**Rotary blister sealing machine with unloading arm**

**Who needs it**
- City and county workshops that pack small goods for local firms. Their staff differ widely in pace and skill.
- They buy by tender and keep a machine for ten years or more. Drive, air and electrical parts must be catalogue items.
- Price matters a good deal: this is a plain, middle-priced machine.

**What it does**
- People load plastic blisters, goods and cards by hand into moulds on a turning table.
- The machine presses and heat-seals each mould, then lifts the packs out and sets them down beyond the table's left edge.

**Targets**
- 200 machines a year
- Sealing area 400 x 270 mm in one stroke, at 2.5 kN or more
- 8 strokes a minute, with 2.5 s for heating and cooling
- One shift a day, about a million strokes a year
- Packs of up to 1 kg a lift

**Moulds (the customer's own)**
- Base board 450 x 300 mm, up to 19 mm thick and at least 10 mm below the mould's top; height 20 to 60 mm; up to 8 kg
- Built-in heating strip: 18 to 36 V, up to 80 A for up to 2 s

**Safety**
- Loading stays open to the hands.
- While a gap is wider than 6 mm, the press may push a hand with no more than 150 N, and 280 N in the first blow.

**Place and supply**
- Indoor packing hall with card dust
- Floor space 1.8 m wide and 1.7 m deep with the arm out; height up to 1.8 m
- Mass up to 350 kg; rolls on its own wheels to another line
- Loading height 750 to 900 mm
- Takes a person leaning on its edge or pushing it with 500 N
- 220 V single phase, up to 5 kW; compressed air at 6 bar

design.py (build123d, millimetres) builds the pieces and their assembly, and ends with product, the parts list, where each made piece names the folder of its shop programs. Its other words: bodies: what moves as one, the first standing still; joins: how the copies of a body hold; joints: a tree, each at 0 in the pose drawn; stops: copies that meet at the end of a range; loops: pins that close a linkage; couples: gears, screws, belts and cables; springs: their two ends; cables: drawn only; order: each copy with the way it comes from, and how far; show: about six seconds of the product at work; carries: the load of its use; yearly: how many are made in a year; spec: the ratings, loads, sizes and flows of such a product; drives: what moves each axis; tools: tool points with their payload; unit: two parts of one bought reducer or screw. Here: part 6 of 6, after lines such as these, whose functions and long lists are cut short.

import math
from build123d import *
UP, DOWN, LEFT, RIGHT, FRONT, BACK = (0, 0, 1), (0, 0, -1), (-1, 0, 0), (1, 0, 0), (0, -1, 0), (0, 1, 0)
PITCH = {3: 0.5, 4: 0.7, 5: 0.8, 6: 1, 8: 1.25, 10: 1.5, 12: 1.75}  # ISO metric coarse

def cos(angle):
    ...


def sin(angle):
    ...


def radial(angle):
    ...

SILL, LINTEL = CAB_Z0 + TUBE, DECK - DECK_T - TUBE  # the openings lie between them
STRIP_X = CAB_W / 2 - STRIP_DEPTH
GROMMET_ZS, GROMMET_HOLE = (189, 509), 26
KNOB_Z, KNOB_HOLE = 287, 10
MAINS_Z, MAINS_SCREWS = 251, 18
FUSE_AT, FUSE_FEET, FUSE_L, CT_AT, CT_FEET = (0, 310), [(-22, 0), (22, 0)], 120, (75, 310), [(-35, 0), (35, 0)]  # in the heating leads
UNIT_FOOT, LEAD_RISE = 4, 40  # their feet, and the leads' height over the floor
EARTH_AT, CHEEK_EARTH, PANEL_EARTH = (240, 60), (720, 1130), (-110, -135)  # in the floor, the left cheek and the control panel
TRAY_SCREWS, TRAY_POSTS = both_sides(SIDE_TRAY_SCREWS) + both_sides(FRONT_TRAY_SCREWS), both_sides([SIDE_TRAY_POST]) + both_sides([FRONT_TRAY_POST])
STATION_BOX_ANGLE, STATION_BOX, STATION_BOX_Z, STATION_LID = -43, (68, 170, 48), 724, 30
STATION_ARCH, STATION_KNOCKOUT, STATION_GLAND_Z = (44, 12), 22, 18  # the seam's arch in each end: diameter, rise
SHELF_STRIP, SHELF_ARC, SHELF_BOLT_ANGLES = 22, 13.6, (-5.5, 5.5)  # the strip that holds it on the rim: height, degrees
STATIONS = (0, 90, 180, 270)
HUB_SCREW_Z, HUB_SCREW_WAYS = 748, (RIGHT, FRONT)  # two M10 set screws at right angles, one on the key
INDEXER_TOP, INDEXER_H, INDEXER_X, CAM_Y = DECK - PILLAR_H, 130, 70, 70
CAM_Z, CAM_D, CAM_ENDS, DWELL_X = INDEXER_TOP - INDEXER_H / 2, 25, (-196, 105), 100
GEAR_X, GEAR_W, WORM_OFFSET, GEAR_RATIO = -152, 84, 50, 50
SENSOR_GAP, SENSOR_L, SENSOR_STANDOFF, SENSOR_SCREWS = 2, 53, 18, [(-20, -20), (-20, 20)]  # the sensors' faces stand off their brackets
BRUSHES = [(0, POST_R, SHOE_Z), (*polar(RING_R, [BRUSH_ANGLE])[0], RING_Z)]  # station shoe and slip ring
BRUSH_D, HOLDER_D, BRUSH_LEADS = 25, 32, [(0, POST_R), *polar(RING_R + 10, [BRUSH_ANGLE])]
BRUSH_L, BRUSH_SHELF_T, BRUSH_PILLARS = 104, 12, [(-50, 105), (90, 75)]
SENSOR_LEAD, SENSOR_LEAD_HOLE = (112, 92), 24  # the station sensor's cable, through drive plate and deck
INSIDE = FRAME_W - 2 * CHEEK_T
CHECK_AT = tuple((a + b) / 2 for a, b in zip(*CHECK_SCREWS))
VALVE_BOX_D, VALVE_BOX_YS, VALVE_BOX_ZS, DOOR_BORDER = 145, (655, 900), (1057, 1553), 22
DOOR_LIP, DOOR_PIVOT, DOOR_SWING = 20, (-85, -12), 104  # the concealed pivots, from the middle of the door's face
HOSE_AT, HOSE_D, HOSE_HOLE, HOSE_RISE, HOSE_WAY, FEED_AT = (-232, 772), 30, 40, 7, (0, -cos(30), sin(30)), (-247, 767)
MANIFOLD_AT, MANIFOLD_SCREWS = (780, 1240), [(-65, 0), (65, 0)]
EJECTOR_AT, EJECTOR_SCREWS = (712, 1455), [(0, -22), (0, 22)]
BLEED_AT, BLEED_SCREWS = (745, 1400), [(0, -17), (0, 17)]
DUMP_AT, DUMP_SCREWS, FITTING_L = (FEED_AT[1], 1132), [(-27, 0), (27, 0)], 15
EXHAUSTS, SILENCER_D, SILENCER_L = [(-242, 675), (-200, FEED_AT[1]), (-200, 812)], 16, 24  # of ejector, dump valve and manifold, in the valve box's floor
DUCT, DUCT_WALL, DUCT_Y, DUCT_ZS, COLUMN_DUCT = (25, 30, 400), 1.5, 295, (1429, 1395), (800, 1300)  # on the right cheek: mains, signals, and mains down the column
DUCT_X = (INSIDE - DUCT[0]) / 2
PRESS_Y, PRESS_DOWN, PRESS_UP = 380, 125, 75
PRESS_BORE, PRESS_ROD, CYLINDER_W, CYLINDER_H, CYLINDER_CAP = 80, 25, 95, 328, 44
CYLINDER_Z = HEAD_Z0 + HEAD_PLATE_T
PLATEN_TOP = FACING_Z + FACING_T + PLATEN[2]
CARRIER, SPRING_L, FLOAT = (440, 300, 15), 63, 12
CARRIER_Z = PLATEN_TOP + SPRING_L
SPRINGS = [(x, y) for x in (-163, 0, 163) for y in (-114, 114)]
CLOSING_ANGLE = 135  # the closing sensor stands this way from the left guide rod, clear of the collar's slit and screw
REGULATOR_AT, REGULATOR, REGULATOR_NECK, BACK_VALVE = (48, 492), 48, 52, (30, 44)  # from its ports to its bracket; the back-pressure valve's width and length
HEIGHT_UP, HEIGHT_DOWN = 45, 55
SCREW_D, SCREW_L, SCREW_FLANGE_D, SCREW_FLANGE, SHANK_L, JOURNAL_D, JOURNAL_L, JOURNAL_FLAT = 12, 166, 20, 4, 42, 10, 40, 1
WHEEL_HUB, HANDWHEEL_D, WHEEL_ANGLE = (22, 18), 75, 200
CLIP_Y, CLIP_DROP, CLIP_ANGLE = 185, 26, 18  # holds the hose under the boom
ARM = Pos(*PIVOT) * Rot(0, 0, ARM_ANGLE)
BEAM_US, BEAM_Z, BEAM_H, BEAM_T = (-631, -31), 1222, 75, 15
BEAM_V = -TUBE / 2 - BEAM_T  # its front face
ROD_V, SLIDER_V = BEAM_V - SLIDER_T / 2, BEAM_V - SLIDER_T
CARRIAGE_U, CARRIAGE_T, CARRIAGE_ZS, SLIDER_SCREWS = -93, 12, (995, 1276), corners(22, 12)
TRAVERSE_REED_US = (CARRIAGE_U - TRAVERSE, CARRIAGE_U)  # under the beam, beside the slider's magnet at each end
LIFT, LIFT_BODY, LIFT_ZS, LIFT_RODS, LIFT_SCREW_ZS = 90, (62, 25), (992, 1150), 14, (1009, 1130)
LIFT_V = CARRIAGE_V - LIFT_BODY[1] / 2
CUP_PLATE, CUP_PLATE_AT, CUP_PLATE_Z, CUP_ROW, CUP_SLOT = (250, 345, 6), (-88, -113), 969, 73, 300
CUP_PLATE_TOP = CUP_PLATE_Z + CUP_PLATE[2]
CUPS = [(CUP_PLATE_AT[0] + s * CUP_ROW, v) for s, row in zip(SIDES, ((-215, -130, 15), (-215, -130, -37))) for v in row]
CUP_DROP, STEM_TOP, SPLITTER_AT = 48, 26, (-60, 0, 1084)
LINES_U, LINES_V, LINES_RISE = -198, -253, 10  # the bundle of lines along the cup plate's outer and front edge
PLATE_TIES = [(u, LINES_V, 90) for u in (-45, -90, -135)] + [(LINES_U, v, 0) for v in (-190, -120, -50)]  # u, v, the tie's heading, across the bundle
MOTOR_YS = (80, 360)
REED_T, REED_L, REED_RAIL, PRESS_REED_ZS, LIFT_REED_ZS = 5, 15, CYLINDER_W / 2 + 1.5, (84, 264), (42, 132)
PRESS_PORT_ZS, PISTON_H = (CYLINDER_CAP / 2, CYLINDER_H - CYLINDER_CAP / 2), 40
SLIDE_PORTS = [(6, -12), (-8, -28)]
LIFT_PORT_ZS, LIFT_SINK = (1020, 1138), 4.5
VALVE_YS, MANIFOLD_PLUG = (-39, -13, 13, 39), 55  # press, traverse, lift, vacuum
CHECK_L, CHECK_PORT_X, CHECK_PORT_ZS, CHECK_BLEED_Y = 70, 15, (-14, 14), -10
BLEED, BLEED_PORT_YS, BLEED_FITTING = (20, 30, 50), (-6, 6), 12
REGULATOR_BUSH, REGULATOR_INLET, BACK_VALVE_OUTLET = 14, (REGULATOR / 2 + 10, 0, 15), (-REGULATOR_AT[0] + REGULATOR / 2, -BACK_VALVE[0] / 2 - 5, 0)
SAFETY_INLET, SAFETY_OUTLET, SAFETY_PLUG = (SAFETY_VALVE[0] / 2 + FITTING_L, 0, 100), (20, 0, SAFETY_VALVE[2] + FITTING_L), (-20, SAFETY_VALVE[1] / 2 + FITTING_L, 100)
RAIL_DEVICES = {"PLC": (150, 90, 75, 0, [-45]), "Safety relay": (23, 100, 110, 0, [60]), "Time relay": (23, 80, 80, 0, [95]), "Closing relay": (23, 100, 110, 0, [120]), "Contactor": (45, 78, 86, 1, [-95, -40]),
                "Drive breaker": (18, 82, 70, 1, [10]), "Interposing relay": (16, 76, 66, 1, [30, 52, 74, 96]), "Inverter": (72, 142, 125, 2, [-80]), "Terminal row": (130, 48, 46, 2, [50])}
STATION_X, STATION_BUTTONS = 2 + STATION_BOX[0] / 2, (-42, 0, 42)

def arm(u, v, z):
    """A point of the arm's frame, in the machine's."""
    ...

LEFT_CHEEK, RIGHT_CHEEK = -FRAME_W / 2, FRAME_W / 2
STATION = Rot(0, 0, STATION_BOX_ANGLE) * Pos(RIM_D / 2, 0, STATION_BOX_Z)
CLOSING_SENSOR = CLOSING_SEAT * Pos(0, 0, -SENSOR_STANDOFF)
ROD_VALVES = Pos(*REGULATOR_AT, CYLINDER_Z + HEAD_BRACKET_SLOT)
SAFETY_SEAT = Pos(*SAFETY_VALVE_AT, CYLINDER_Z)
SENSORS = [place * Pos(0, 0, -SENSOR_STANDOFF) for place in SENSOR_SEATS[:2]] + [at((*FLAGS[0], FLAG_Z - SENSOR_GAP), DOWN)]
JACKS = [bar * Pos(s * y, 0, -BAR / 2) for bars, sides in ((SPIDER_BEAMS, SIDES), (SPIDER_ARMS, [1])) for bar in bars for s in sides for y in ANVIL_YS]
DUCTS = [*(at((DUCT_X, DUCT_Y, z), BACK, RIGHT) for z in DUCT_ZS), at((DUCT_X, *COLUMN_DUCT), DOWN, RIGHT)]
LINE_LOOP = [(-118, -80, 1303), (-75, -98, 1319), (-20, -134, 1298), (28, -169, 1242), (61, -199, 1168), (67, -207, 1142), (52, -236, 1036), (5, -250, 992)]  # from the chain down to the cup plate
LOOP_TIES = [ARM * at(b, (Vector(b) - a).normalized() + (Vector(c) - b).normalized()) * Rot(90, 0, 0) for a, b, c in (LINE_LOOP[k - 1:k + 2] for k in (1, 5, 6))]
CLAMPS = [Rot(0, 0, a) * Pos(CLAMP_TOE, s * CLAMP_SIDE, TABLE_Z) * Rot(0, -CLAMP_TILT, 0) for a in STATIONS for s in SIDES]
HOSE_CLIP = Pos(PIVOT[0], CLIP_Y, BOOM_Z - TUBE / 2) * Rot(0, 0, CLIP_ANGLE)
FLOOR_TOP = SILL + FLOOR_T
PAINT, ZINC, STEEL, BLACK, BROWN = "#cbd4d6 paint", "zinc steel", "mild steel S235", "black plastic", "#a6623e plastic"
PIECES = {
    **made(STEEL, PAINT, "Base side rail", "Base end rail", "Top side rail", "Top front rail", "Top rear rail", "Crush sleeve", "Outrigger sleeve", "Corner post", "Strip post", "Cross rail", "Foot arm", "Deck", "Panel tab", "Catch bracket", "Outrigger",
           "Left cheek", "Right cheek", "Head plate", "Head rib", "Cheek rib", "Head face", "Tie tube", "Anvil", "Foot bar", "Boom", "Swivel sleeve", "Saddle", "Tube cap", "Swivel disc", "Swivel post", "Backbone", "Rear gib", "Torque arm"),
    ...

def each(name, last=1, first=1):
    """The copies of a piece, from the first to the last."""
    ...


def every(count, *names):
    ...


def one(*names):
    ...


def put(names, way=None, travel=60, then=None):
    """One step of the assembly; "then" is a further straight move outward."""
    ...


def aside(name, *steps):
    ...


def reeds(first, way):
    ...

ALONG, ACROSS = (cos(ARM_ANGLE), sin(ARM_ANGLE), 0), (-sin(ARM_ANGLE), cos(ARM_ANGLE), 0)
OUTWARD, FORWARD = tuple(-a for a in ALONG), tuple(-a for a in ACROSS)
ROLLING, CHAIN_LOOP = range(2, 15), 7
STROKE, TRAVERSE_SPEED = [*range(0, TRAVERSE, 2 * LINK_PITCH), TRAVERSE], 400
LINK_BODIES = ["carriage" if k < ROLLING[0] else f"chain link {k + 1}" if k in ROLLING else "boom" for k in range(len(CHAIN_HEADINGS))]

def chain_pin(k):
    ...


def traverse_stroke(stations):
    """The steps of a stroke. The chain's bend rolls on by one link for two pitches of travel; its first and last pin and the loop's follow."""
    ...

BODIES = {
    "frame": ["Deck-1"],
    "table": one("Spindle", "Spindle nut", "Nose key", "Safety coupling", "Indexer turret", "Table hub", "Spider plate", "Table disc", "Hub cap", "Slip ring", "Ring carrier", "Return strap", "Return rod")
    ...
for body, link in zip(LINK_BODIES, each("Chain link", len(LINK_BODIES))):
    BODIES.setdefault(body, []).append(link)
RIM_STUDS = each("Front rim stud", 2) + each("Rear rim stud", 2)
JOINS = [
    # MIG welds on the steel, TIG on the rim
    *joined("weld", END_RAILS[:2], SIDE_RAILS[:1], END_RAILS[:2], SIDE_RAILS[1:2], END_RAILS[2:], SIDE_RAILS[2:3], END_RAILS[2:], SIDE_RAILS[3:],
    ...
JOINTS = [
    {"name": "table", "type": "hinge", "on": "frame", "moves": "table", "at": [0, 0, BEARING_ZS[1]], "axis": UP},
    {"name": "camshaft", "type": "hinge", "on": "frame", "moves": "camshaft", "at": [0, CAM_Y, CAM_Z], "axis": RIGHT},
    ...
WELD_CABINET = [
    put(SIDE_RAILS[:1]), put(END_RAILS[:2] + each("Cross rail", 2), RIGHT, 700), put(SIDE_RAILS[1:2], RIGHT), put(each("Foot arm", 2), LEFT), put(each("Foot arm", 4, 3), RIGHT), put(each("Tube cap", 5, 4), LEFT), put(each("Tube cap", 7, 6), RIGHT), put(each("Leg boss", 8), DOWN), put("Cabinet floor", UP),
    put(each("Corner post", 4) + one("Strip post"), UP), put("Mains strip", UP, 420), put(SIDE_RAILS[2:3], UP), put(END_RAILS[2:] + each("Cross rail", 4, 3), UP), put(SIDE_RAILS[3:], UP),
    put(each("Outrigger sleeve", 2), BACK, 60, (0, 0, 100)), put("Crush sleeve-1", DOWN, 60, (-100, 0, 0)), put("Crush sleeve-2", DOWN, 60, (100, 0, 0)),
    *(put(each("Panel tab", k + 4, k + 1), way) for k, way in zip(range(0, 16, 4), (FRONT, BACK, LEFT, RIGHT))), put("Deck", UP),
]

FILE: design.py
C_FRAME = aside(
    "C-frame", put("Left cheek"), put(one("Head plate", "Throat sheet", "Foot bar-1") + each("Tie tube", 2) + each("Anvil", 2), RIGHT), put(every(2, "Cheek rib", "Head rib", "Head bracket"), UP), put("Head face", FRONT), put("Right cheek", RIGHT), put("Foot bar-2", DOWN),
    put(each("Panel tab", 20, 17), UP), put(each("Panel tab", 24, 21), BACK), put(each("Panel tab", 28, 25), BACK, 300),
    aside("valve box", put("Valve box"), put(each("Pivot bush", 2) + one("Catch bracket"), RIGHT, 160)), put("@valve box", LEFT),
)
SPINDLE_UNIT = aside(
    "spindle unit", put("Bearing housing"), put(one("Bearing cup-1", "Bearing cone-1"), DOWN), put(one("Bearing cup-2", "Bearing cone-2"), UP), put("Spindle", UP, 280), put("Spindle nut", DOWN, 140),
    put("Lip seal", UP, 100), put(one("Tail key", "Nose key"), RIGHT, 20),
)
OUT_LEFT = (-600, 0, 0)
TABLE_DRIVE = [
    aside("drive plate", put("Drive plate"), put(each("Lead bush", 3), DOWN)), put("@drive plate", UP), put(each("Drive plate bolt", 4), UP), put(each("Drive plate nut", 4), DOWN, 100, OUT_LEFT), SPINDLE_UNIT, put("@spindle unit", UP, 160), put(each("Housing washer", 4), UP, 140),
    put(each("Housing screw", 4), UP, 140),
    aside("indexer", put(one("Indexer case", "Indexer turret", "Indexer cam")), put(each("Pillar", 4), UP, 20), put(each("Pillar screw", 4), DOWN, 30), put("Camshaft key", UP, 20), put("Tail key-2", RIGHT, 20),
          put("Sensor bracket-1", RIGHT), put(each("Sensor screw", 2), RIGHT), put("Sensor bracket-2", UP), put(each("Sensor screw", 4, 3), UP), put("Safety coupling", UP, 140),
          *(put(name, RIGHT) for name in ("Dwell cam", "End washer-2", "Camshaft lock washer-2", "Camshaft screw-2")),
          *(step for name, k, way in (("Dwell sensor", 1, RIGHT), ("Overload sensor", 3, UP))
            for step in (aside(name, put(name), put(f"Sensor nut-{k + 1}", BACK)), put(f"Sensor nut-{k}", way, 130), put(f"@{name}", BACK)))),
    {"put": ["@indexer"], "path": [[0, 0, -90], [0, 200, 0], OUT_LEFT]}, put(each("Pillar washer", 4), UP), put(each("Pillar screw", 8, 5), UP),
    aside("gearmotor", put(one("Gearbox case", "Worm wheel", "Motor stator", "Motor rotor")), put("Torque arm", RIGHT), put(each("Torque arm screw", 4), RIGHT)),
    {"put": ["@gearmotor"], "path": [[-100, 0, 0], [0, 40, 0], [-300, 0, 0]]}, put("End washer", LEFT, 200), put("Camshaft lock washer-1", LEFT, 200), put("Camshaft screw-1", LEFT, 200), put("Torque spacer", FRONT, 120), put("Anchor screw", LEFT, 300),
    put(each("Shelf spacer", 2), UP), aside("brush gear", put("Brush shelf"), put(one("Brush holder-1", "Brush-1"), UP, 120), put(one("Brush holder-2", "Brush-2"), UP, 120), put(each("Brush holder nut", 2), UP, 100), put(each("Brush holder nut", 4, 3), DOWN),
          put("Station sensor", UP), put("Sensor nut-5", UP), put("Sensor nut-6", DOWN)),
    put("@brush gear", UP, 150), put(each("Shelf washer", 2), UP, 110), put(each("Shelf screw", 2), UP, 120),
]
MAINS = [
    put("Heating transformer", UP, 10, OUT_LEFT), put(each("Transformer bolt", 4), UP, 200, (0, 600, 0)), put(each("Transformer nut", 4), DOWN), put("Earth bolt", DOWN), put("Earth lock washer", UP, 30, (0, -250, 0)), put("Earth nut", UP, 30, (0, -250, 0)),
    put(one("Heating fuse", "Current transformer"), UP, 10, (0, -550, 0)), put(each("Floor screw", 4), UP, 30, (0, -450, 0)), put(each("Floor nut", 4), DOWN),
    put(one("Circuit breaker", "Breaker lever"), LEFT), put("Mains terminal", LEFT), put(each("Strip screw", 4), RIGHT), put("Speed dial", RIGHT), put("Speed potentiometer", LEFT), put(each("Grommet", 2), RIGHT), put(each("Loom grommet", 2), UP),
]
TABLE = aside(
    "table", put("Spider plate"), put(each("Spider beam", 2), UP), put(each("Spider link", 2) + each("Spider arm", 4), UP), *(put(each(name, len(JACKS)), DOWN) for name in ("Jack rivet nut", "Jack nut", "Jack screw")),
    put(each("Flag nut", 4), DOWN), put(each("Flag bolt", 4), DOWN), put("Table hub", UP, 100), put(each("Hub dowel", 2), DOWN), put(each("Hub washer", 6), DOWN), put(each("Hub screw", 6), DOWN), put(each("Rivet nut", 4), UP), put("Table disc", UP), put(each("Disc screw", 4), UP),
    aside("return link", put("Return rod"), put("Return strap", UP), put("Return spring washer-1", UP), put("Return screw-1", UP)),
    aside("cap", put("Hub cap"), put("Post bush-1", UP), put("Post bush-2", DOWN), put("Terminal post-5", UP), *(put(name, DOWN) for name in ("Post nut-5", "@return link", "Post spring washer-5", "Post nut-6"))),
    put("@cap", UP, 80), put(each("Hub washer", 9, 7), DOWN), put(each("Hub cap screw", 3), DOWN, 100), put(each("Terminal post", 4), UP),
    *(put(each(name, 4), DOWN) for name in ("Post washer", "Post nut", "Post spring washer", "Contact shoe")), put("Ring carrier", DOWN), put("Slip ring", DOWN), put(each("Ring screw", 4), DOWN),
    put("Return spring washer-2", DOWN), put("Return screw-2", DOWN), put(each("Clamp stud", 8), UP), put(each("Clamp stud nut", 8), UP),
    *(step for k in range(1, 9) for step in (aside(f"clamp {k}", put(f"Clamp strap-{k}"), put(f"Heel screw-{k}", tuple((CLAMPS[k - 1] * Pos(DOWN)).position - CLAMPS[k - 1].position))), put(f"@clamp {k}", UP))),
    put(each("Wing nut", 8), UP),
)
RIM = [
    put("Outrigger", FRONT), put(each("Outrigger washer", 2), FRONT), put(each("Outrigger bolt", 2), FRONT, 80),
    *({"put": names, "path": [[0, 20, 0], [0, 0, -100], [0, -200, 0]]} for names in (each("Outrigger washer", 4, 3), each("Outrigger nut", 2))),
    aside("left tray", put("Left tray"), put("Tray standoff-1", UP)), aside("right tray", put("Right tray"), put("Tray standoff-2", UP)),
    put("@left tray", UP, 10, (-500, 0, 0)), put("@right tray", UP, 10, (500, 0, 0)), put(each("Standoff screw", 2), DOWN),
    aside("rim", put("Rim skin"), put("Top hoop", UP), put("Bottom hoop", DOWN), put(RIM_STUDS, DOWN), put(each("Rim filler", 2), BACK), put(each("Tray rivet nut", len(TRAY_SCREWS)), DOWN), put(each("Rim nut", 4), DOWN, 80),
          aside("shelf", put("Shelf strip"), put("Station shelf", UP)), put("@shelf", radial(STATION_BOX_ANGLE)),
          *(put(f"{name}-{k}", radial(STATION_BOX_ANGLE + a + turn), 30) for k, a in enumerate(SHELF_BOLT_ANGLES, 1) for name, turn in (("Shelf strip screw", 0), ("Shelf strip nut", 180)))),
    {"put": ["@rim"], "path": [[0, 0, 325], [0, -45, 0], [0, 0, 40], [0, -1400, 0]]}, put(each("Rim nut", 6, 5), DOWN), put("Rim nut-7", DOWN, 30, (-100, 0, 0)), put("Rim nut-8", DOWN, 30, (100, 0, 0)),
    aside("front tray", put("Front tray"), put(each("Tray standoff", 4, 3), UP)), put("@front tray", FRONT, 40, (0, 0, -100)), put(each("Standoff screw", 4, 3) + each("Tray screw", len(TRAY_SCREWS)), DOWN),
    put(one("Button box", "Button box lid", "Box stop button") + each("Box button", 2), UP, 120), put(each("Button box screw", 2), DOWN),
]
SAFE_CLOSING = [
    aside("closing sensor", put("Closing sensor"), put("Closing sensor nut-1", radial(CLOSING_ANGLE + 180), 30)), put("@closing sensor", UP, 320), put("Closing sensor nut-2", radial(CLOSING_ANGLE), 32, (0, 0, 30)),
    aside("rod valves", put("Press regulator"), put("Back-pressure valve", LEFT, 20)), put("@rod valves", UP, 340), put("Regulator nut", BACK, 30),
    put("Press safety valve", UP, 360), put(each("Safety valve screw", 2), UP, 340),
]
PRESS_STEPS = [
    *(aside(f"guide {k}", put(f"Guide sleeve-{k}"), put(f"Guide bush-{k}", DOWN), put(f"Guide bush-{k + 2}", UP)) for k in (1, 2)),
    aside("guides", put("Guide plate"), put("@guide 1", UP, 80), put("@guide 2", UP, 80), put(each("Sleeve screw", 6), UP)), put("Throat plug", FRONT, 20),
    aside("cylinder", put(one("Press cylinder", "Press piston")), *reeds(1, FRONT)), put("@cylinder", UP, 540), put("@guides", DOWN, 200), put(each("Cylinder washer", 4), DOWN), put(each("Cylinder screw", 4), DOWN),
    put("Ram flange", DOWN), put("Rod nut", DOWN), put(each("Guide rod", 2), UP, 520),
    put(each("Stop collar", 2), UP), put("Carrier", DOWN), put(each("Flange screw", 4) + each("Guide rod screw", 2), DOWN),
    aside("platen", put("Platen"), put("Platen facing", DOWN), put(each("Facing screw", 4), DOWN), put(each("Facing nut", 4), UP), put(each("Platen stud", 6), UP), put(each("Platen spring", 6), UP, 100)),
    put("@platen", DOWN, 35, (0, -400, 0)), put(each("Levelling nut", 6), UP, 20),
    *(aside(f"post {k}", put(f"Guard post-{k}"), put([f"Slot nut-{n}" for n in (2 * k - 1, 2 * k, 2 * k + 3, 2 * k + 4)], UP, 260)) for k in (1, 2)), put("@post 1", LEFT), put("@post 2", RIGHT),
    put(each("Guard post screw", 2), RIGHT, 50, (0, 0, 330)), put(each("Guard post screw", 4, 3), LEFT, 50, (0, 0, 330)),
]
CONTROLS = [
    put(one("Power supply", "Check valve"), UP, 320), put(each("Cheek screw", 4), RIGHT),
    aside("backplate", put("Backplate"), put(each("Clinch nut", 6), FRONT), put(each("DIN rail", 3), BACK), put(each("Rail screw", 6), BACK), put([copy for name, spec in RAIL_DEVICES.items() for copy in each(name, len(spec[4]))], BACK, 20)),
    put("@backplate", BACK, 300), put(each("Backplate screw", 4), BACK), put(each("Wiring duct", len(DUCTS)), LEFT, 15, (0, 650, 0)),
    aside("control panel", put("Control panel"), put("Panel earth stud", FRONT), put("Panel earth nut", BACK), put(one("Touch screen", "Screen glass"), FRONT), put(one("Heating meter") + each("Meter glass", 2), FRONT, 80),
          put(one("Selector dial", "Run lamp", "Power button", "Stop button") + each("Fuse holder", 2), FRONT),
          put(one("Screen clip", "Meter clip", "Selector switch", "Lamp holder", "Power contacts", "Stop contacts") + each("Fuse holder nut", 2), BACK, 80)),
    put("@control panel", FRONT, 100), put(each("Control panel screw", 4), FRONT),
    aside("guard", put("Guard"), put(each("Guard bar", 2), FRONT)), put("@guard", FRONT), put(each("Guard washer", 4), FRONT), put(each("Guard screw", 4), FRONT),
]
AIR = [
    put(one("Air unit", "Regulator knob"), LEFT), put("Air gauge", LEFT), put(each("Air unit screw", 2), LEFT, 120), put(each("Air unit nut", 2), RIGHT, 20, (0, 200, 0)),
    put(each("Cheek grommet", 2), RIGHT, 20, (0, 250, 0)), put("Earth bolt-2", LEFT, 160), put("Earth lock washer-2", RIGHT, 20, (0, 200, 0)), put("Earth nut-2", RIGHT, 20, (0, 200, 0)),
    put(each("Silencer", 3), DOWN), {"put": each("Silencer nut", 3), "path": [[0, 0, 40], [0, 25, 0], [-200, 0, 0]]},
    put(one("Valve manifold", "Vacuum ejector", "Dump valve", "Bleed valve"), LEFT, 160), put(every(2, "Manifold screw", "Ejector screw", "Dump valve screw", "Bleed valve screw"), LEFT, 160),
    put("Hose fitting", UP), put("Hose fitting nut", DOWN, 35, (-150, 0, 0)), put("Grommet-3", DOWN),
]
SLIDE_STEPS = [
    aside("slide", put("Slide rail"), put("Lift nut", LEFT), put(one("Thrust bearing seat", "Thrust bearing race"), UP), put("Height screw", UP, 180), put("End cap", UP, 100), put(each("End cap screw", 2), UP, 100), put(one("Handwheel hub", "Handwheel"), UP),
          put(one("Handwheel screw", "Handwheel hub screw"), radial(WHEEL_ANGLE), 20)),
    put("@slide", LEFT), put(each("Slide rail washer", 4), RIGHT, 70, (0, 0, 260)), put(each("Slide rail bolt", 4), RIGHT, 70, (0, 0, 260)),
]
ARM_STEPS = [
    aside("boom", put("Boom"), put("Swivel sleeve", DOWN), put("Saddle", RIGHT), put("Tube cap-1", FRONT), put("Tube cap-2", BACK), put("Swivel disc-1", DOWN), put("Rivet nut-5", DOWN), put("Hose clip", DOWN), put("Hose clip screw", DOWN)),
    put("@boom", LEFT), put("Front gib", FRONT, 30), put("Rear gib", BACK, 30), put(each("Gib screw", 4), LEFT), put(each("Gib adjuster", 3), FRONT, 30), put(each("Adjuster nut", 3), FRONT, 15), put(each("Slide lock screw", 2), LEFT),
    aside("backbone", put("Backbone"), put("Tube cap-3", ALONG), put("Swivel post", UP), put("Swivel disc-2", UP)), put("@backbone", DOWN), put("Swivel washer", UP), put("Swivel bolt", UP, 100),
    aside("beam", put("Beam"), put(one("Traverse cylinder", "Traverse slider"), FORWARD), *reeds(3, DOWN), put(each("End plate screw", 4), ACROSS), put("Carriage plate", FORWARD),
          put(each("Carriage screw", 4), FORWARD), put(one("Lift cylinder", "Lift rods"), FORWARD), *reeds(5, OUTWARD), put(each("Lift screw", 2), FORWARD), put("Beam cover", FORWARD),
          put(each("Beam cover screw", 4), FORWARD), put("Chain block", UP), put(each("Chain block screw", 2), UP), put("Cup plate", DOWN), put(each("Cup plate screw", 2), DOWN),
          *(put(one(f"Cup stem-{k}", f"Suction cup-{k}"), DOWN) for k in range(1, 7)), put(each("Cup nut", 6), UP, 30), put("Vacuum splitter", ACROSS), {"put": each("Plate tie", len(PLATE_TIES)) + each("Loop tie", len(LOOP_TIES)), "in_place": "tied"},
          put(one("Chain moving end", "Chain fixed end"), UP), put(each("Chain screw", 4), UP), *({"put": each("Chain link", len(LINK_BODIES))[k::2], "in_place": "opened"} for k in (0, 1))),
    put("@beam", FORWARD, 200), put(each("Beam washer", 2), ACROSS, 70), put(each("Beam screw", 2), ACROSS, 70),
]
COVERS = [step for k, (name, way) in enumerate((("End panel-1", FRONT), ("End panel-2", BACK), ("Left panel", LEFT), ("Right panel", RIGHT), ("Top cover", UP), ("Back cover", BACK)))
          for step in (put(name, way, 30), put(each("Panel screw", 4 * k + 4, 4 * k + 1), way, 30))]
DOOR = [put("Door magnet", LEFT), put("Valve door", LEFT, 40), put("Pivot screw-1", DOWN, 30), put("Pivot screw-2", UP, 30), put("Door pull", LEFT, 30)]
ORDER = [
    *WELD_CABINET, *(put(one(f"Castor fork-{k}", f"Castor wheel-{k}"), DOWN, 30) for k in range(1, 5)), put(each("Foot nut", 4), DOWN, 20), put(each("Levelling foot", 4), DOWN), *TABLE_DRIVE, *MAINS,
    C_FRAME, put("@C-frame", UP), put(each("Frame bolt", 6), DOWN, 70, (0, 800, 0)), put(each("Pad rivet nut", 4), UP), put(each("Support pad", 2), UP), put(each("Pad washer", 4), UP), put(each("Pad screw", 4), UP),
    TABLE, put("@table", UP, 80, (0, -1300, 0)), *(put(copy, way, 30) for copy, way in zip(each("Hub set screw", 2), HUB_SCREW_WAYS)), *RIM, *SLIDE_STEPS, *SAFE_CLOSING, *PRESS_STEPS, *CONTROLS, *AIR, *ARM_STEPS, *COVERS, *DOOR,
]


# ================================================================ cables and tubes
CORD, GREY, EARTH, TUBING, BEND = "black rubber", "grey plastic", "green plastic", BLACK, 3.4  # BEND: the least radius, in diameters


def cable(d, finish, *stretches):
    through = [[body, [round(a, 1) for a in point], [round(a, 3) for a in Vector(way).normalized()]] for stretch in stretches for body, point, way in stretch]
    return {"d": d, "finish": finish, "through": through}


def laid(d, *points, body="frame"):
    """A stretch of straight runs from point to point, with a bend at each corner."""
    points = [Vector(p) for p in points]
    ways = [(b - a).normalized() for a, b in zip(points, points[1:])]
    bends = [(p, a, b, BEND * d * math.tan(math.radians(a.get_angle(b) / 2))) for p, a, b in zip(points[1:], ways, ways[1:])]
    return [(body, points[0], ways[0]), *(end for p, a, b, reach in bends for end in ((body, p - a * reach, a), (body, p + b * reach, b))), (body, points[-1], ways[-1])]


def wire(d, finish, *points):
    return cable(d, finish, laid(d, *points))


def hung(body, *points, start=None, end=None):
    """A stretch that curves freely through the points; on the arm's bodies they are given in the arm's frame."""
    points = [Vector(p if body == "frame" else arm(*p)) for p in points]
    ways = [(b - a).normalized() for a, b in zip(points, points[1:])]
    return list(zip([body] * len(points), points, [start or ways[0], *(a + b for a, b in zip(ways, ways[1:])), end or ways[-1]]))


def strand(stretch, radius, angle):
    """One line of a bundle, at a distance from its middle."""
    side, line = Vector(1, 1, 1), []
    for body, point, way in stretch:
        way = Vector(way).normalized()
        side = (side - way * side.dot(way)).normalized()
        line.append((body, point + (side * cos(angle) + way.cross(side) * sin(angle)) * radius, way))
    return line


HOSE = (hung("frame", Vector(*HOSE_AT, VALVE_BOX_ZS[1] + HOSE_RISE) + Vector(HOSE_WAY) * 16, (-234, 705, 1581), (-238, 645, 1567), (-248, 545, 1480), start=HOSE_WAY, end=(-0.1, -0.72, -0.69))
        + hung("boom", (-73, 424, 1386), (-55, 300, 1358), tuple((ARM.inverse() * HOSE_CLIP * Pos(0, 0, -CLIP_DROP)).position), (34, 74, 1358), (46, -16, 1288), start=(0, -0.85, -0.52), end=(0, -0.55, -1)))
IN_CHAIN = [(body, (Vector(chain_pin(k)) + Vector(chain_pin(k + 1))) / 2, Vector(chain_pin(k)) - Vector(chain_pin(k + 1))) for k, body in enumerate(LINK_BODIES)][::-1]
TO_CUP_PLATE = (hung("boom", (44, -54, 1252), (18, -79, 1274), start=(-0.3, -1, 0), end=(-0.7, -0.1, 0.7)) + IN_CHAIN
                + hung("carriage", *LINE_LOOP[:4], start=(1, -0.15, 0.3))
                + hung("cup head", *LINE_LOOP[4:], *((u, v, CUP_PLATE_TOP + LINES_RISE) for u, v, _ in [*PLATE_TIES[:3], (LINES_U + 18, LINES_V + 18, 0), *PLATE_TIES[3:]]), start=(0.25, -0.37, -1), end=ACROSS))
TO_BEAM = hung("boom", (62, -26, 1266), (86, -22, 1232), (62, -14, 1192), (-20, -12, 1192), start=(0.8, -0.2, -0.5), end=OUTWARD)


def to_arm(d, finish, k, source, branch, *rest):
    """The k-th of seven lines in the hose; four go on through the drag chain, three along the beam."""
    mouth = ("frame", Vector(HOSE_AT[0], HOSE_AT[1] + 1, VALVE_BOX_ZS[1] - 14), (0, -0.15, 1))
    return cable(d, finish, source, strand([mouth, *HOSE], 7.5, k * 360 / 7), strand(branch, 4.3, k * (90 if k < 4 else 120)), *rest)


def outlet(valve, z):
    return LEFT_CHEEK - 73, MANIFOLD_AT[0] + VALVE_YS[valve], MANIFOLD_AT[1] + z


def riser(valve, z, x):
    """From a valve's outlet up toward the hose."""
    _, y, low = outlet(valve, z)
    return laid(6, outlet(valve, z), (x, y, low), (x, y, 1400))


def service_loop(u, top, end):
    """From the last tie on the cup plate, a free loop back up to the lift cylinder: 60 or more longer than the straight way when the cups are down."""
    low, rise = CUP_PLATE_TOP + LINES_RISE, (top - CUP_PLATE_TOP - LINES_RISE) / 2
    return hung("carriage", (u, 5, low + 5), (u, 5 + rise, low + rise), (u, 5, top), (u + 4, -55, (top + end[2]) / 2), (end[0] - 32, end[1] + 7, end[2]), end, start=ACROSS, end=ALONG)


def in_head_duct(duct, lane):
    """A line's place in a duct of the head, from the front to where it turns behind it; the lane is counted from the duct's middle."""
    x, z = DUCT_X + lane[0], DUCT_ZS[duct] + lane[1]
    return lambda y: (x, y, z)


def mains_line(d, finish, lane, front, *rest):
    """From the control panel through the upper duct and down the column's."""
    along = in_head_duct(0, lane)
    x, y, _ = turn = along(COLUMN_DUCT[0] + lane[1])
    return wire(d, finish, *front, along(front[-1][1]), turn, (x, y, rest[0]), *rest[1:])


def signal_line(d, lane, front, *rest):
    """From the control panel through the lower duct."""
    along = in_head_duct(1, lane)
    return wire(d, GREY, *front, along(front[-1][1]), along(DUCT_Y + DUCT[2] + 30), *rest)


def off_transformer(x):
    return (x, 513, 304), (x, 415, 304), (x, 415, LEAD_Z)


def up_to_brush(x, k):
    return (x, 200, LEAD_Z), (x, 200, 526), (*BRUSH_LEADS[k], 526), (*BRUSH_LEADS[k], BRUSHES[k][2] - BRUSH_L)


def cup_tube(port, apex, cup):
    u, v, z = SPLITTER_AT
    return cable(4, TUBING, hung("cup head", (u + port[0], v - 14, z + port[1]), apex, (*cup, CUP_PLATE_Z + STEM_TOP), start=FORWARD, end=DOWN))


CUP_ARCHES = [(-166, -100, 1080), (-152, -68, 1062), (-130, -28, 1062), (-26, -125, 1092), (-24, -84, 1074), (-26, -42, 1052)]
CUP_PORTS = [(0, 7), (-14, 7), (-14, -7), (14, 7), (14, -7), (0, -7)]
LIFT_PORT_U, FAR_PORT_U = CARRIAGE_U - LIFT_BODY[0] / 2 - 20, BEAM_US[0] - 21
REED_V, REED_Z, HALF_REED = BEAM_V + BEAM_T / 2, BEAM_Z - (BEAM_H + REED_T) / 2, REED_L / 2
PRESS_PORTS = [(0, PRESS_Y + CYLINDER_W / 2 + 20, CYLINDER_Z + z) for z in PRESS_PORT_ZS]
ROD_CHECK, CAP_CHECK = (Vector(INSIDE / 2 - CHECK_PORT_X, CHECK_AT[0], CHECK_AT[1] + z) for z in CHECK_PORT_ZS)
CHECK_IN, CHECK_BLEED = Vector(0, CHECK_L / 2, 0), Vector(-CHECK_PORT_X - BLEED_FITTING, CHECK_BLEED_Y, 0)  # from the middle of each check valve to its inlet and its bleed port
ROD_IN, ROD_OUT = (ROD_VALVES.position + port for port in (REGULATOR_INLET, Vector(BACK_VALVE_OUTLET) - (REGULATOR / 2, 0, 0)))
CAP_IN, CAP_OUT, SAFETY_LEAD = (SAFETY_SEAT.position + port for port in (SAFETY_INLET, SAFETY_OUTLET, SAFETY_PLUG))
CLOSING_END, CLOSING_TURN = ((CLOSING_SENSOR * Pos(0, 0, SENSOR_L + beyond)).position for beyond in (0, 15))
BLEED_PORTS = [Vector(LEFT_CHEEK - BLEED[0] / 2, BLEED_AT[0] + y, BLEED_AT[1] - BLEED[2] / 2 - BLEED_FITTING) for y in BLEED_PORT_YS]
FLOOR_LUG, CHEEK_LUG = Vector(*EARTH_AT, SILL + 10), Vector(LEFT_CHEEK + 13, *CHEEK_EARTH)
GLAND = (STATION * Pos(STATION_X, STATION_BOX[1] / 2 + 22, STATION_GLAND_Z)).position
MOTOR_BOX = Vector(GEAR_X, CAM_Y + MOTOR_YS[0] + 110, CAM_Z - WORM_OFFSET + 85)  # the back of its terminal box
DWELL_END, OVERLOAD_END, STATION_END = ((place * Pos(0, 0, SENSOR_L)).position for place in SENSORS)
LEAD_Z, SILENCER_TOP = FLOOR_TOP + LEAD_RISE, VALVE_BOX_ZS[0] + SILENCER_L
DUMP_LOW, DUMP_HIGH, MANIFOLD_LOW = DUMP_AT[1] - 20 - FITTING_L, DUMP_AT[1] + 20 + FITTING_L, MANIFOLD_AT[1] - 30 - FITTING_L
SUPPLY_LANE = in_head_duct(0, (-6, 9))

product = {
    "name": "Rotary blister sealing machine with unloading arm",
    "yearly": 200,
    "pieces": PIECES,
    "bodies": BODIES,
    "joins": JOINS,
    "joints": JOINTS,

    "loops": [{"between": LINK_BODIES[CHAIN_LOOP - 1:CHAIN_LOOP + 1], "at": chain_pin(CHAIN_LOOP), "axis": ACROSS}],
    "stops": [{"joint": "platen float", "at": 0, "between": ["Levelling nut-1", "Carrier-1"]}, {"joint": "platen float", "at": FLOAT, "between": ["Platen stud-1", "Carrier-1"]},
              {"joint": "arm height", "at": HEIGHT_UP, "between": ["Lift nut-1", "Slide rail-1"]}, {"joint": "arm height", "at": -HEIGHT_DOWN, "between": ["Lift nut-1", "Slide rail-1"]},
              {"joint": "valve door", "at": 0, "between": ["Valve door-1", "Door magnet-1"]}, {"joint": "valve door", "at": DOOR_SWING, "between": ["Valve door-1", "Valve box-1"]}],
    "couples": [{"follows": "camshaft", "drive": "table", "ratio": len(STATIONS), "between": ["Indexer cam-1", "Indexer turret-1"], "unit": True},
                {"follows": "motor", "drive": "camshaft", "ratio": GEAR_RATIO, "between": ["Motor rotor-1", "Worm wheel-1"], "unit": True},
                {"follows": "arm height", "drive": "handwheel", "ratio": -PITCH[SCREW_D] / 360, "between": ["Lift nut-1", "Height screw-1"]}],
    "springs": [{"copy": copy, "from": ["platen", [x, PRESS_Y + y, PLATEN_TOP]], "to": ["ram", [x, PRESS_Y + y, CARRIER_Z]]} for copy, (x, y) in zip(each("Platen spring", 6), SPRINGS)],
    # The gearmotor gives 84 N m at 28 rpm, a step in 1.6 s. The loaded table (11 kg m2) then asks 37 N m of the indexer's rated 90; in a jam the safety coupling trips at 120.
    # In a stop at full speed the brake halts it within 0.25 s and 15 degrees, at under 100 N m. Cylinder forces are those at 6 bar, less friction.
    # The press has its rated force only from SAFE_GAP over the mould; above that it closes and opens with under 150 N.
    "drives": [{"joint": "table", "by": ["Motor stator-1", "Motor rotor-1"], "rated": 90, "peak": 120, "speed": 56, "brake": True},
               {"joint": "press", "by": ["Press cylinder-1", "Press piston-1"], "rated": 2800, "peak": 3000, "speed": 200, "brake": True},  # no friction brake: the double pilot check valve holds the ram
               {"joint": "traverse", "by": ["Traverse cylinder-1", "Traverse slider-1"], "rated": 160, "peak": 188, "speed": TRAVERSE_SPEED},
               {"joint": "lift", "by": ["Lift cylinder-1", "Lift rods-1"], "rated": 250, "peak": 280, "speed": 250}],
    "tools": [{"on": "Cup plate-1", "at": arm(*CUP_PLATE_AT, CUP_PLATE_Z - CUP_DROP), "payload_kg": 1}],
    # Rails
    #   220 V, 32 A: cord 3 x 4 mm2, mains terminal, breaker C32, terminal row
    #   earth: a bolt in the cabinet's floor, from there to the transformer and to a bolt in the column, and on to terminal row and control panel; motor and power supply have it in their cables
    #   220 V 3-phase, 1.9 A: breaker C10, drive contactor, inverter (2.5 A), motor cable 4 x 1.5 mm2
    #   220 V, 0.1 A: drive contactor, interposing relay, brake cable, rectifier in the motor's terminal box; the brake closes without current
    #   220 V, 14 A for 3 s: heating contactor, 15 A fuse, 8-step selector, tap cable 450/750 V (an idle tap rises to 440 V), transformer
    #   18 to 36 V SELV, 80 A for 3 s (57 A rms), both poles insulated from table and frame, in 16 mm2 leads: transformer, 63 A fuse, brush (19 A/cm2), shoe, station post, the mould's own leads and strip,
    #     centre post, return strap and rod, slip ring, brush, current transformer
    #   24 V, 4.5 A: 3 A fuse, power supply; feeds PLC, screen, meter, safety relay, coils and sensors
    # Drivers and inputs
    #   table motor and its brake: PLC output Y11, an interposing relay each; speed from the potentiometer; dwell sensor: input X0
    #   overload sensor: X11, on while the coupling's ring is down; station sensor, which sees the table itself: X12. Press, lift and heat wait for X0, X11 and X12; the table waits for press and lift to be up
    #   press, traverse and lift (two coils each) and vacuum, 3 W a coil: relay outputs Y0 to Y6, one cable to the manifold's plug
    #   closing sensor: both its outputs go to the closing relay, whose two contacts pass Y0 (press down) to the safety valve's two coils, so that the PLC alone can't press; the relay reports to X14.
    #     Heat waits for X14. If it doesn't come within 1.6 s of Y0, drops during the press or stays on with the ram up, the PLC lifts the ram and ends the cycle
    #   reed switches: X1 to X6, one four-core cable a cylinder; those of the arm run in the hose, the lift's through the drag chain
    #   start and pause buttons: X7, X10; run lamp: Y7; heating contactor: Y10, time relay, interposing relay; heating meter: the current transformer's own cable
    #   both stop buttons and the power button: safety relay, which drops both contactors, the dump valve and the 24 V of all coils, and reports to X13.
    #     The brake closes, the supply is shut off and vented, and the valves centre; loss of mains does the same.
    # Air, 6 bar: filter-regulator, lubricator (left dry: all units are greased for life), soft-start and dump valve, manifold; all exhausts are piped to silencers under the valve box
    #   press, cap side: manifold, double check valve, safety valve, cylinder; rod side: manifold, double check valve, regulator, back-pressure valve, cylinder
    #     closing: the safety valve keeps the cap side open to the air, and the ram sinks by its weight against 0.2 bar; pressing: the safety valve lets 6 bar in; opening: 0.75 bar lifts the ram
    #     stop: the safety valve vents the cap side, down through the head plate; the centred valve vents both pilots, the check valve shuts, and the ram stops on the rod side's air within 25 mm.
    #     For service the bleed valve in the valve box vents both lines, and the ram sinks slowly to its lower stop
    #   traverse: the centred valve joins both chambers to the supply, behind a check valve. They stay charged and balanced, so that the arm can be pushed by hand, and the soft start fills them if they have leaked
    #   lift: the centred valve shuts both ports and holds the cups up; the manual overrides bleed lift and traverse
    #   start: the PLC sets press and lift to "up" while the soft start fills the lines, about 10 s, so that they creep home; only then does it take the start button. Each stroke then meets a charged chamber and its throttle
    "cables": [
        cable(10, CORD, hung("frame", (372, 170, 30), (366, 105, 62), (360, 40, 135), (336, 5, 181), end=(-0.8, -0.25, 0.5)), laid(9, (STRIP_X, 0, GROMMET_ZS[0]), (252, 0, GROMMET_ZS[0]), (252, 0, MAINS_Z + 1), (296, 0, MAINS_Z + 1))),
        wire(4, "brown plastic", (303, -18, 264), (303, -18, 319)),
        wire(4, "blue plastic", (303, 18, 264), (303, 18, 319)),
        wire(4, EARTH, (296, 14, MAINS_Z), (240, 14, MAINS_Z), (*EARTH_AT, 200), (*EARTH_AT, SILL + 16)),
        wire(4, EARTH, FLOOR_LUG + (-3, 0, 0), (150, 60, 150), (150, 448, 150)),
        wire(4, EARTH, FLOOR_LUG + (0, 3, 0), (240, 760, 150), (-108, 828, 150), (-108, 828, 1130), (-158, 770, 1130), CHEEK_LUG + (0, 3, 0)),
        wire(4, EARTH, CHEEK_LUG + (0, 0, -3), (-158, 720, 1090), (-150, 690, 1040), (-150, 690, 655), (-5, 690, 655), (-5, 690, 726)),
        mains_line(4, EARTH, (4, -8), [(-110, 208, 1258), (-110, 278, 1258), (DUCT_X + 4, 278, 1258)], 800, (100, 690, 800), (100, 690, 774)),
        wire(10, CORD, (285, 0, 401), (285, 0, 450), (240, 100, 450), (240, 810, 450), (110, 810, 450), (110, 810, 660), (110, 690, 660), (110, 690, 726)),
        # drive
        wire(5, CORD, (10, 682, 774), (10, 682, 859)),
        wire(5, CORD, (10, 682, 941), (10, 682, 986), (-95, 682, 986), (-95, 682, 939)),
        wire(5, CORD, (-95, 700, 861), (-95, 700, 821)),
        wire(8, CORD, (-80, 730, 679), (-80, 730, 640), (-80, 800, 640), (-80, 800, MOTOR_BOX.Z), (GEAR_X, 700, MOTOR_BOX.Z), MOTOR_BOX),
        wire(3, CORD, (-85, 712, 861), (-85, 712, 848), (78, 712, 848), (78, 712, 862)),
        wire(5, CORD, (72, 700, 862), (72, 700, 822), (-66, 812, 720), (-66, 812, MOTOR_BOX.Z), (GEAR_X + 22, 700, MOTOR_BOX.Z), MOTOR_BOX + (22, 0, 0)),
        wire(4, GREY, (-55, 740, 679), (-55, 740, 650), (70, 800, 650), (70, 800, 430), (225, 800, 430), (225, 0, 430), (225, 0, KNOB_Z), (282.5, 0, KNOB_Z)),
        wire(4, GREY, (-100, 700, 1005), (-100, 700, 975), (-135, 720, 975), (-135, 720, 630), (-105, 810, 630), (-105, 810, 470), DWELL_END + (0, 540, 0), DWELL_END),
        wire(4, GREY, (-90, 708, 1005), (-90, 708, 968), (-135, 730, 968), (-135, 730, 636), (-97, 790, 636), (-97, 790, OVERLOAD_END.Z), OVERLOAD_END + (-45, 65, 0), OVERLOAD_END + (0, 25, 0), OVERLOAD_END),
        wire(4, GREY, (-80, 714, 1005), (-80, 714, 985), (-135, 742, 985), (-135, 742, 642), (-120, 812, 642), (-120, 812, 505), (-120, 700, 505), (SENSOR_LEAD[0], 240, 505), (*SENSOR_LEAD, 505), (*SENSOR_LEAD, 615),
             STATION_END - (0, 0, 10), STATION_END),
        # heating
        wire(6, CORD, (-8, 695, 774), (-8, 695, 970), (-52, 695, 970), (-52, 695, 939)),
        mains_line(6, CORD, (-6, -7), [(6, 234, 1531), (6, 266, 1531)], 836, (-30, 793, 836), (-30, 700, 836), (-30, 700, 861)),
        wire(5, CORD, (2, 230, 1527), (-20, 255, 1500), (-60, 255, 1430), (-95, 255, 1430), (-95, 255, 1402)),
        mains_line(11, CORD, (4, 6), [(-82, 252, 1385)], 720, (90, 828, 640), (90, 828, 390), (70, 525, 390), (70, 525, 314)),
        wire(8, "red plastic", *off_transformer(FUSE_AT[0]), (FUSE_AT[0], FUSE_AT[1] + FUSE_L / 2, LEAD_Z)),
        wire(8, "red plastic", (FUSE_AT[0], FUSE_AT[1] - FUSE_L / 2, LEAD_Z), *up_to_brush(FUSE_AT[0], 0)),
        wire(8, BLACK, *off_transformer(CT_AT[0]), *up_to_brush(CT_AT[0], 1)),
        # 24 V and the control panel
        mains_line(5, CORD, (-6, 2), [(-110, 234, 1531), (-110, 276, 1531)], 810, (112, 690, 810), (112, 690, 774)),
        wire(5, CORD, (-104, 230, 1528), (-70, 258, 1524), SUPPLY_LANE(258), SUPPLY_LANE(DUCT_Y + DUCT[2] + 25), (146, DUCT_Y + DUCT[2] + 25, 1475), (146, 490.5, 1475)),
        wire(5, GREY, (146, 490.5, 1490), (146, 560, 1490), (20, 700, 1400), (20, 700, 1095)),
        signal_line(6, (-6, 8), [(90, 234, 1403), (90, 270, 1403)], (5, 700, 1160), (5, 700, 1095)),
        signal_line(4, (2, 9), [(-100, 264, 1467), (-100, 279, 1467)], (-112, 700, 1160), (-112, 700, 1095)),
        signal_line(4, (8, 9), [(-120, 264, 1458), (-120, 281, 1458)], (62, 818, 1300), (62, 818, 412), (*CT_AT, 412), (*CT_AT, FLOOR_TOP + 2 * LEAD_RISE)),
        signal_line(4, (5, 1), [(124, 248, 1531), (124, 270, 1531)], (-10, 700, 1160), (-10, 700, 1095)),
        signal_line(4, (-7, -8), [(-54, 248, 1315), (-54, 270, 1315)], (56, 700, 1160), (56, 700, 1100)),
        signal_line(4, (7, -8), [(124, 248, 1315), (124, 266, 1315)], (66, 700, 1160), (66, 700, 1100)),
        cable(7, CORD, hung("frame", GLAND, (600, -346, 690), (588, -322, 601), (515, -272, 550), (415, -170, 594), (375, -105, 601), (356, -45, 575), (345, -8, 522), start=(STATION * Pos(BACK)).position - STATION.position, end=(-0.5, 0.3, -0.8)),
              laid(7, (STRIP_X + 5, 0, GROMMET_ZS[1]), (258, 0, GROMMET_ZS[1]), (258, 790, GROMMET_ZS[1]), (95, 790, GROMMET_ZS[1]), (95, 790, 700), (60, 778, 800), (60, 778, 965), (60, 700, 965), (60, 700, 1000))),
        wire(4, GREY, (30, 700, 1070), (48.5, 700, 1070)),
        wire(4, GREY, (25, 680, 1095), (25, 680, 1118), (95, 680, 1118), (95, 680, 1090)),
        wire(3, GREY, (96, 700, 1010), (96, 700, 938)),
        *(wire(3, GREY, (x - 47, 705, 1005), (x - 47, 705, 990), (x, 705, 955), (x, 705, 938)) for x in (30, 52, 74)),
        wire(3, GREY, (96, 690, 862), (96, 690, 845), (-22, 690, 845), (-22, 690, 861)),
        wire(3, GREY, (30, 705, 862), (30, 705, 832), (-20, 740, 800), (-44, 740, 800)),
        wire(3, GREY, (52, 730, 1000), (52, 730, 980), (-80, 720, 960), (-80, 720, 939)),
        wire(3, GREY, (-72.5, 700, 925), (-62.5, 700, 925)),
        # safe closing: sensor, safety valve and PLC to the closing relay
        wire(4, GREY, CLOSING_END, CLOSING_TURN, CLOSING_TURN + (0, 0, 35), (-138, 466, 1298), (-138, 590, 1298), (114, 680, 1170), (114, 680, 1100)),
        wire(5, GREY, SAFETY_LEAD, SAFETY_LEAD + (0, 45, 0), (126, 680, 1195), (126, 680, 1100)),
        wire(5, GREY, (120, 712, 1100), (120, 712, 1130), (-28, 712, 1130), (-28, 712, 1095)),
        # valves and reed switches
        wire(6, GREY, (-60, 700, 1095), (-60, 700, 1140), (-60, 852, 1200), (-60, 852, 1470), (-210, 852, 1470), (-210, 845, 1400), (-187, MANIFOLD_AT[0] + MANIFOLD_PLUG, 1340), (-187, MANIFOLD_AT[0] + MANIFOLD_PLUG, MANIFOLD_AT[1] + 48)),
        wire(4, GREY, (60, 725, 1100), (60, 725, 1150), (-70, 864, 1210), (-70, 864, 1469), (-253, 864, 1469), (-253, 864, DUMP_AT[1] + 38), (-253, DUMP_AT[0] + 15, DUMP_AT[1] + 38)),
        signal_line(4, (0, -8), [(3.5, 328.5, CYLINDER_Z + PRESS_REED_ZS[0]), (25, 328.5, CYLINDER_Z + PRESS_REED_ZS[0]), (45, 276, 1340)], (-45, 700, 1160), (-45, 700, 1095)),
        wire(4, GREY, (0, 328.5, CYLINDER_Z + PRESS_REED_ZS[0] + HALF_REED), (0, 328.5, CYLINDER_Z + PRESS_REED_ZS[1] - HALF_REED)),
        to_arm(4, CORD, 3, laid(4, (-80, 700, 1095), (-80, 700, 1140), (-80, 866, 1200), (-80, 866, 1480), (-215, 866, 1480), (-228, 810, 1480)), TO_CUP_PLATE,
               service_loop(LINES_U - 6, 1080, (CARRIAGE_U - 36, LIFT_V, LIFT_ZS[0] + LIFT_REED_ZS[1] - 3))),
        cable(4, CORD, hung("carriage", (CARRIAGE_U - 34, LIFT_V, LIFT_ZS[0] + LIFT_REED_ZS[1] - HALF_REED), (CARRIAGE_U - 34, LIFT_V, LIFT_ZS[0] + LIFT_REED_ZS[0] + HALF_REED))),
        to_arm(4, CORD, 6, laid(4, (-90, 700, 1095), (-90, 700, 1140), (-90, 858, 1200), (-90, 858, 1490), (-228, 858, 1490), (-228, 815, 1490)), TO_BEAM,
               hung("boom", (-60, -28, REED_Z - 1), (TRAVERSE_REED_US[1] + HALF_REED, REED_V, REED_Z), end=OUTWARD)),
        cable(4, CORD, hung("boom", (TRAVERSE_REED_US[1] - HALF_REED, REED_V, REED_Z), (TRAVERSE_REED_US[0] + HALF_REED, REED_V, REED_Z))),
        # air
        cable(10, "#1460c8 plastic", hung("frame", (-210, 700, 830), (-213, 706, 900), (-242, 757, 1000), (*FEED_AT, 1050), start=UP, end=UP), laid(10, (*FEED_AT, 1085), (*FEED_AT, DUMP_LOW))),
        wire(10, TUBING, (-187, FEED_AT[1], DUMP_HIGH), (-187, FEED_AT[1], MANIFOLD_LOW)),
        wire(10, TUBING, (-185, EJECTOR_AT[0], EJECTOR_AT[1] + 44), (-185, EJECTOR_AT[0], 1535), (*EXHAUSTS[0], 1535), (*EXHAUSTS[0], SILENCER_TOP)),
        wire(10, TUBING, (*EXHAUSTS[1], DUMP_LOW), (*EXHAUSTS[1], SILENCER_TOP)),
        cable(10, TUBING, hung("frame", (-187, EXHAUSTS[2][1], MANIFOLD_LOW), (*EXHAUSTS[2], SILENCER_TOP), start=DOWN, end=DOWN)),
        wire(8, TUBING, outlet(0, 11), (-282, 741, 1251), (-282, 690, 1319), (CAP_CHECK.X, 690, 1319), CAP_CHECK + (0, 80, 0), CAP_CHECK + CHECK_IN),
        wire(10, TUBING, outlet(0, -11), (-296, 741, 1229), (-296, 690, 1301), (ROD_CHECK.X, 690, 1301), ROD_CHECK + (0, 80, 0), ROD_CHECK + CHECK_IN),
        wire(8, TUBING, ROD_CHECK - CHECK_IN, ROD_CHECK - CHECK_IN - (0, 40, 0), ROD_IN + (0, 0, 40), ROD_IN),
        cable(8, TUBING, hung("frame", ROD_OUT, PRESS_PORTS[0], start=FRONT, end=FRONT)),
        wire(8, TUBING, CAP_CHECK - CHECK_IN, CAP_CHECK - CHECK_IN - (0, 45, 0), CAP_IN + (85, 0, 0), CAP_IN),
        wire(10, TUBING, CAP_OUT, (CAP_OUT.X, CAP_OUT.Y, PRESS_PORTS[1][2]), (0, CAP_OUT.Y, PRESS_PORTS[1][2]), PRESS_PORTS[1]),
        *(wire(4, TUBING, check + CHECK_BLEED, check + CHECK_BLEED - (25, 0, 0), (90, 679, z), (x, 679, z), (x, 679, over), (port.X, port.Y, over), port)
          for check, port, x, z, over in zip((CAP_CHECK, ROD_CHECK), BLEED_PORTS, (-198, -210), (1315, 1305), (1345, 1335))),
        wire(6, TUBING, outlet(3, 11), (-305, 819, 1251), (-305, 819, 1345), (-185, EJECTOR_AT[0], 1375), (-185, EJECTOR_AT[0], EJECTOR_AT[1] - 44)),
        cable(HOSE_D, "#d4d4cc plastic", HOSE),
        *(to_arm(6, TUBING, k, riser(2, z, x), TO_CUP_PLATE, service_loop(LINES_U + du, top, (LIFT_PORT_U, LIFT_V, port)))
          for k, z, x, du, top, port in ((0, 11, -272, 0, 1090, LIFT_PORT_ZS[1]), (1, -11, -284, 7, 1060, LIFT_PORT_ZS[0]))),
        to_arm(6, TUBING, 2, laid(6, (-185, EJECTOR_AT[0] + 26, EJECTOR_AT[1]), (-185, 765, EJECTOR_AT[1]), (-215, 772, 1480)), TO_CUP_PLATE,
               hung("cup head", (-198, 10, 985), (-165, 48, 985), (-100, 56, 1000), (-64, 58, 1056), (SPLITTER_AT[0], 26, SPLITTER_AT[2]), start=ACROSS, end=FORWARD)),
        *(to_arm(6, TUBING, k, riser(1, z, x), TO_BEAM, hung("boom", (BEAM_US[0] + 10, -16, BEAM_Z + h), (FAR_PORT_U, ROD_V + v + 7, BEAM_Z + h), start=OUTWARD, end=FORWARD))
          for k, z, x, (v, h) in ((4, 11, -272, SLIDE_PORTS[0]), (5, -11, -284, SLIDE_PORTS[1]))),
        *map(cup_tube, CUP_PORTS, CUP_ARCHES, CUPS),
    ],
    "order": ORDER,
    "show": [{"move": {"table": 90}, "seconds": 1.6}, {"move": {"press": PRESS_DOWN - 5, "lift": LIFT}, "seconds": 0.7}, {"move": {"lift": 0}, "seconds": 0.5}, *traverse_stroke(STROKE),
             {"move": {"lift": LIFT}, "seconds": 0.4}, {"move": {"lift": 0, "press": -PRESS_UP}, "seconds": 1}, *traverse_stroke(STROKE[::-1])],
    "carries": [{"on": ["Table disc-1"], "newtons": 320}],
    # The heating strip belongs to the customer's mould; "hot" gives the running temperatures of transformer and meter
    "spec": {"grams": 267000, "size": [1540, 1510, 1650], "volts": 220, "watts": 5000, "hot": {"Heating transformer-1": 80, "Heating meter-1": 40}},
}
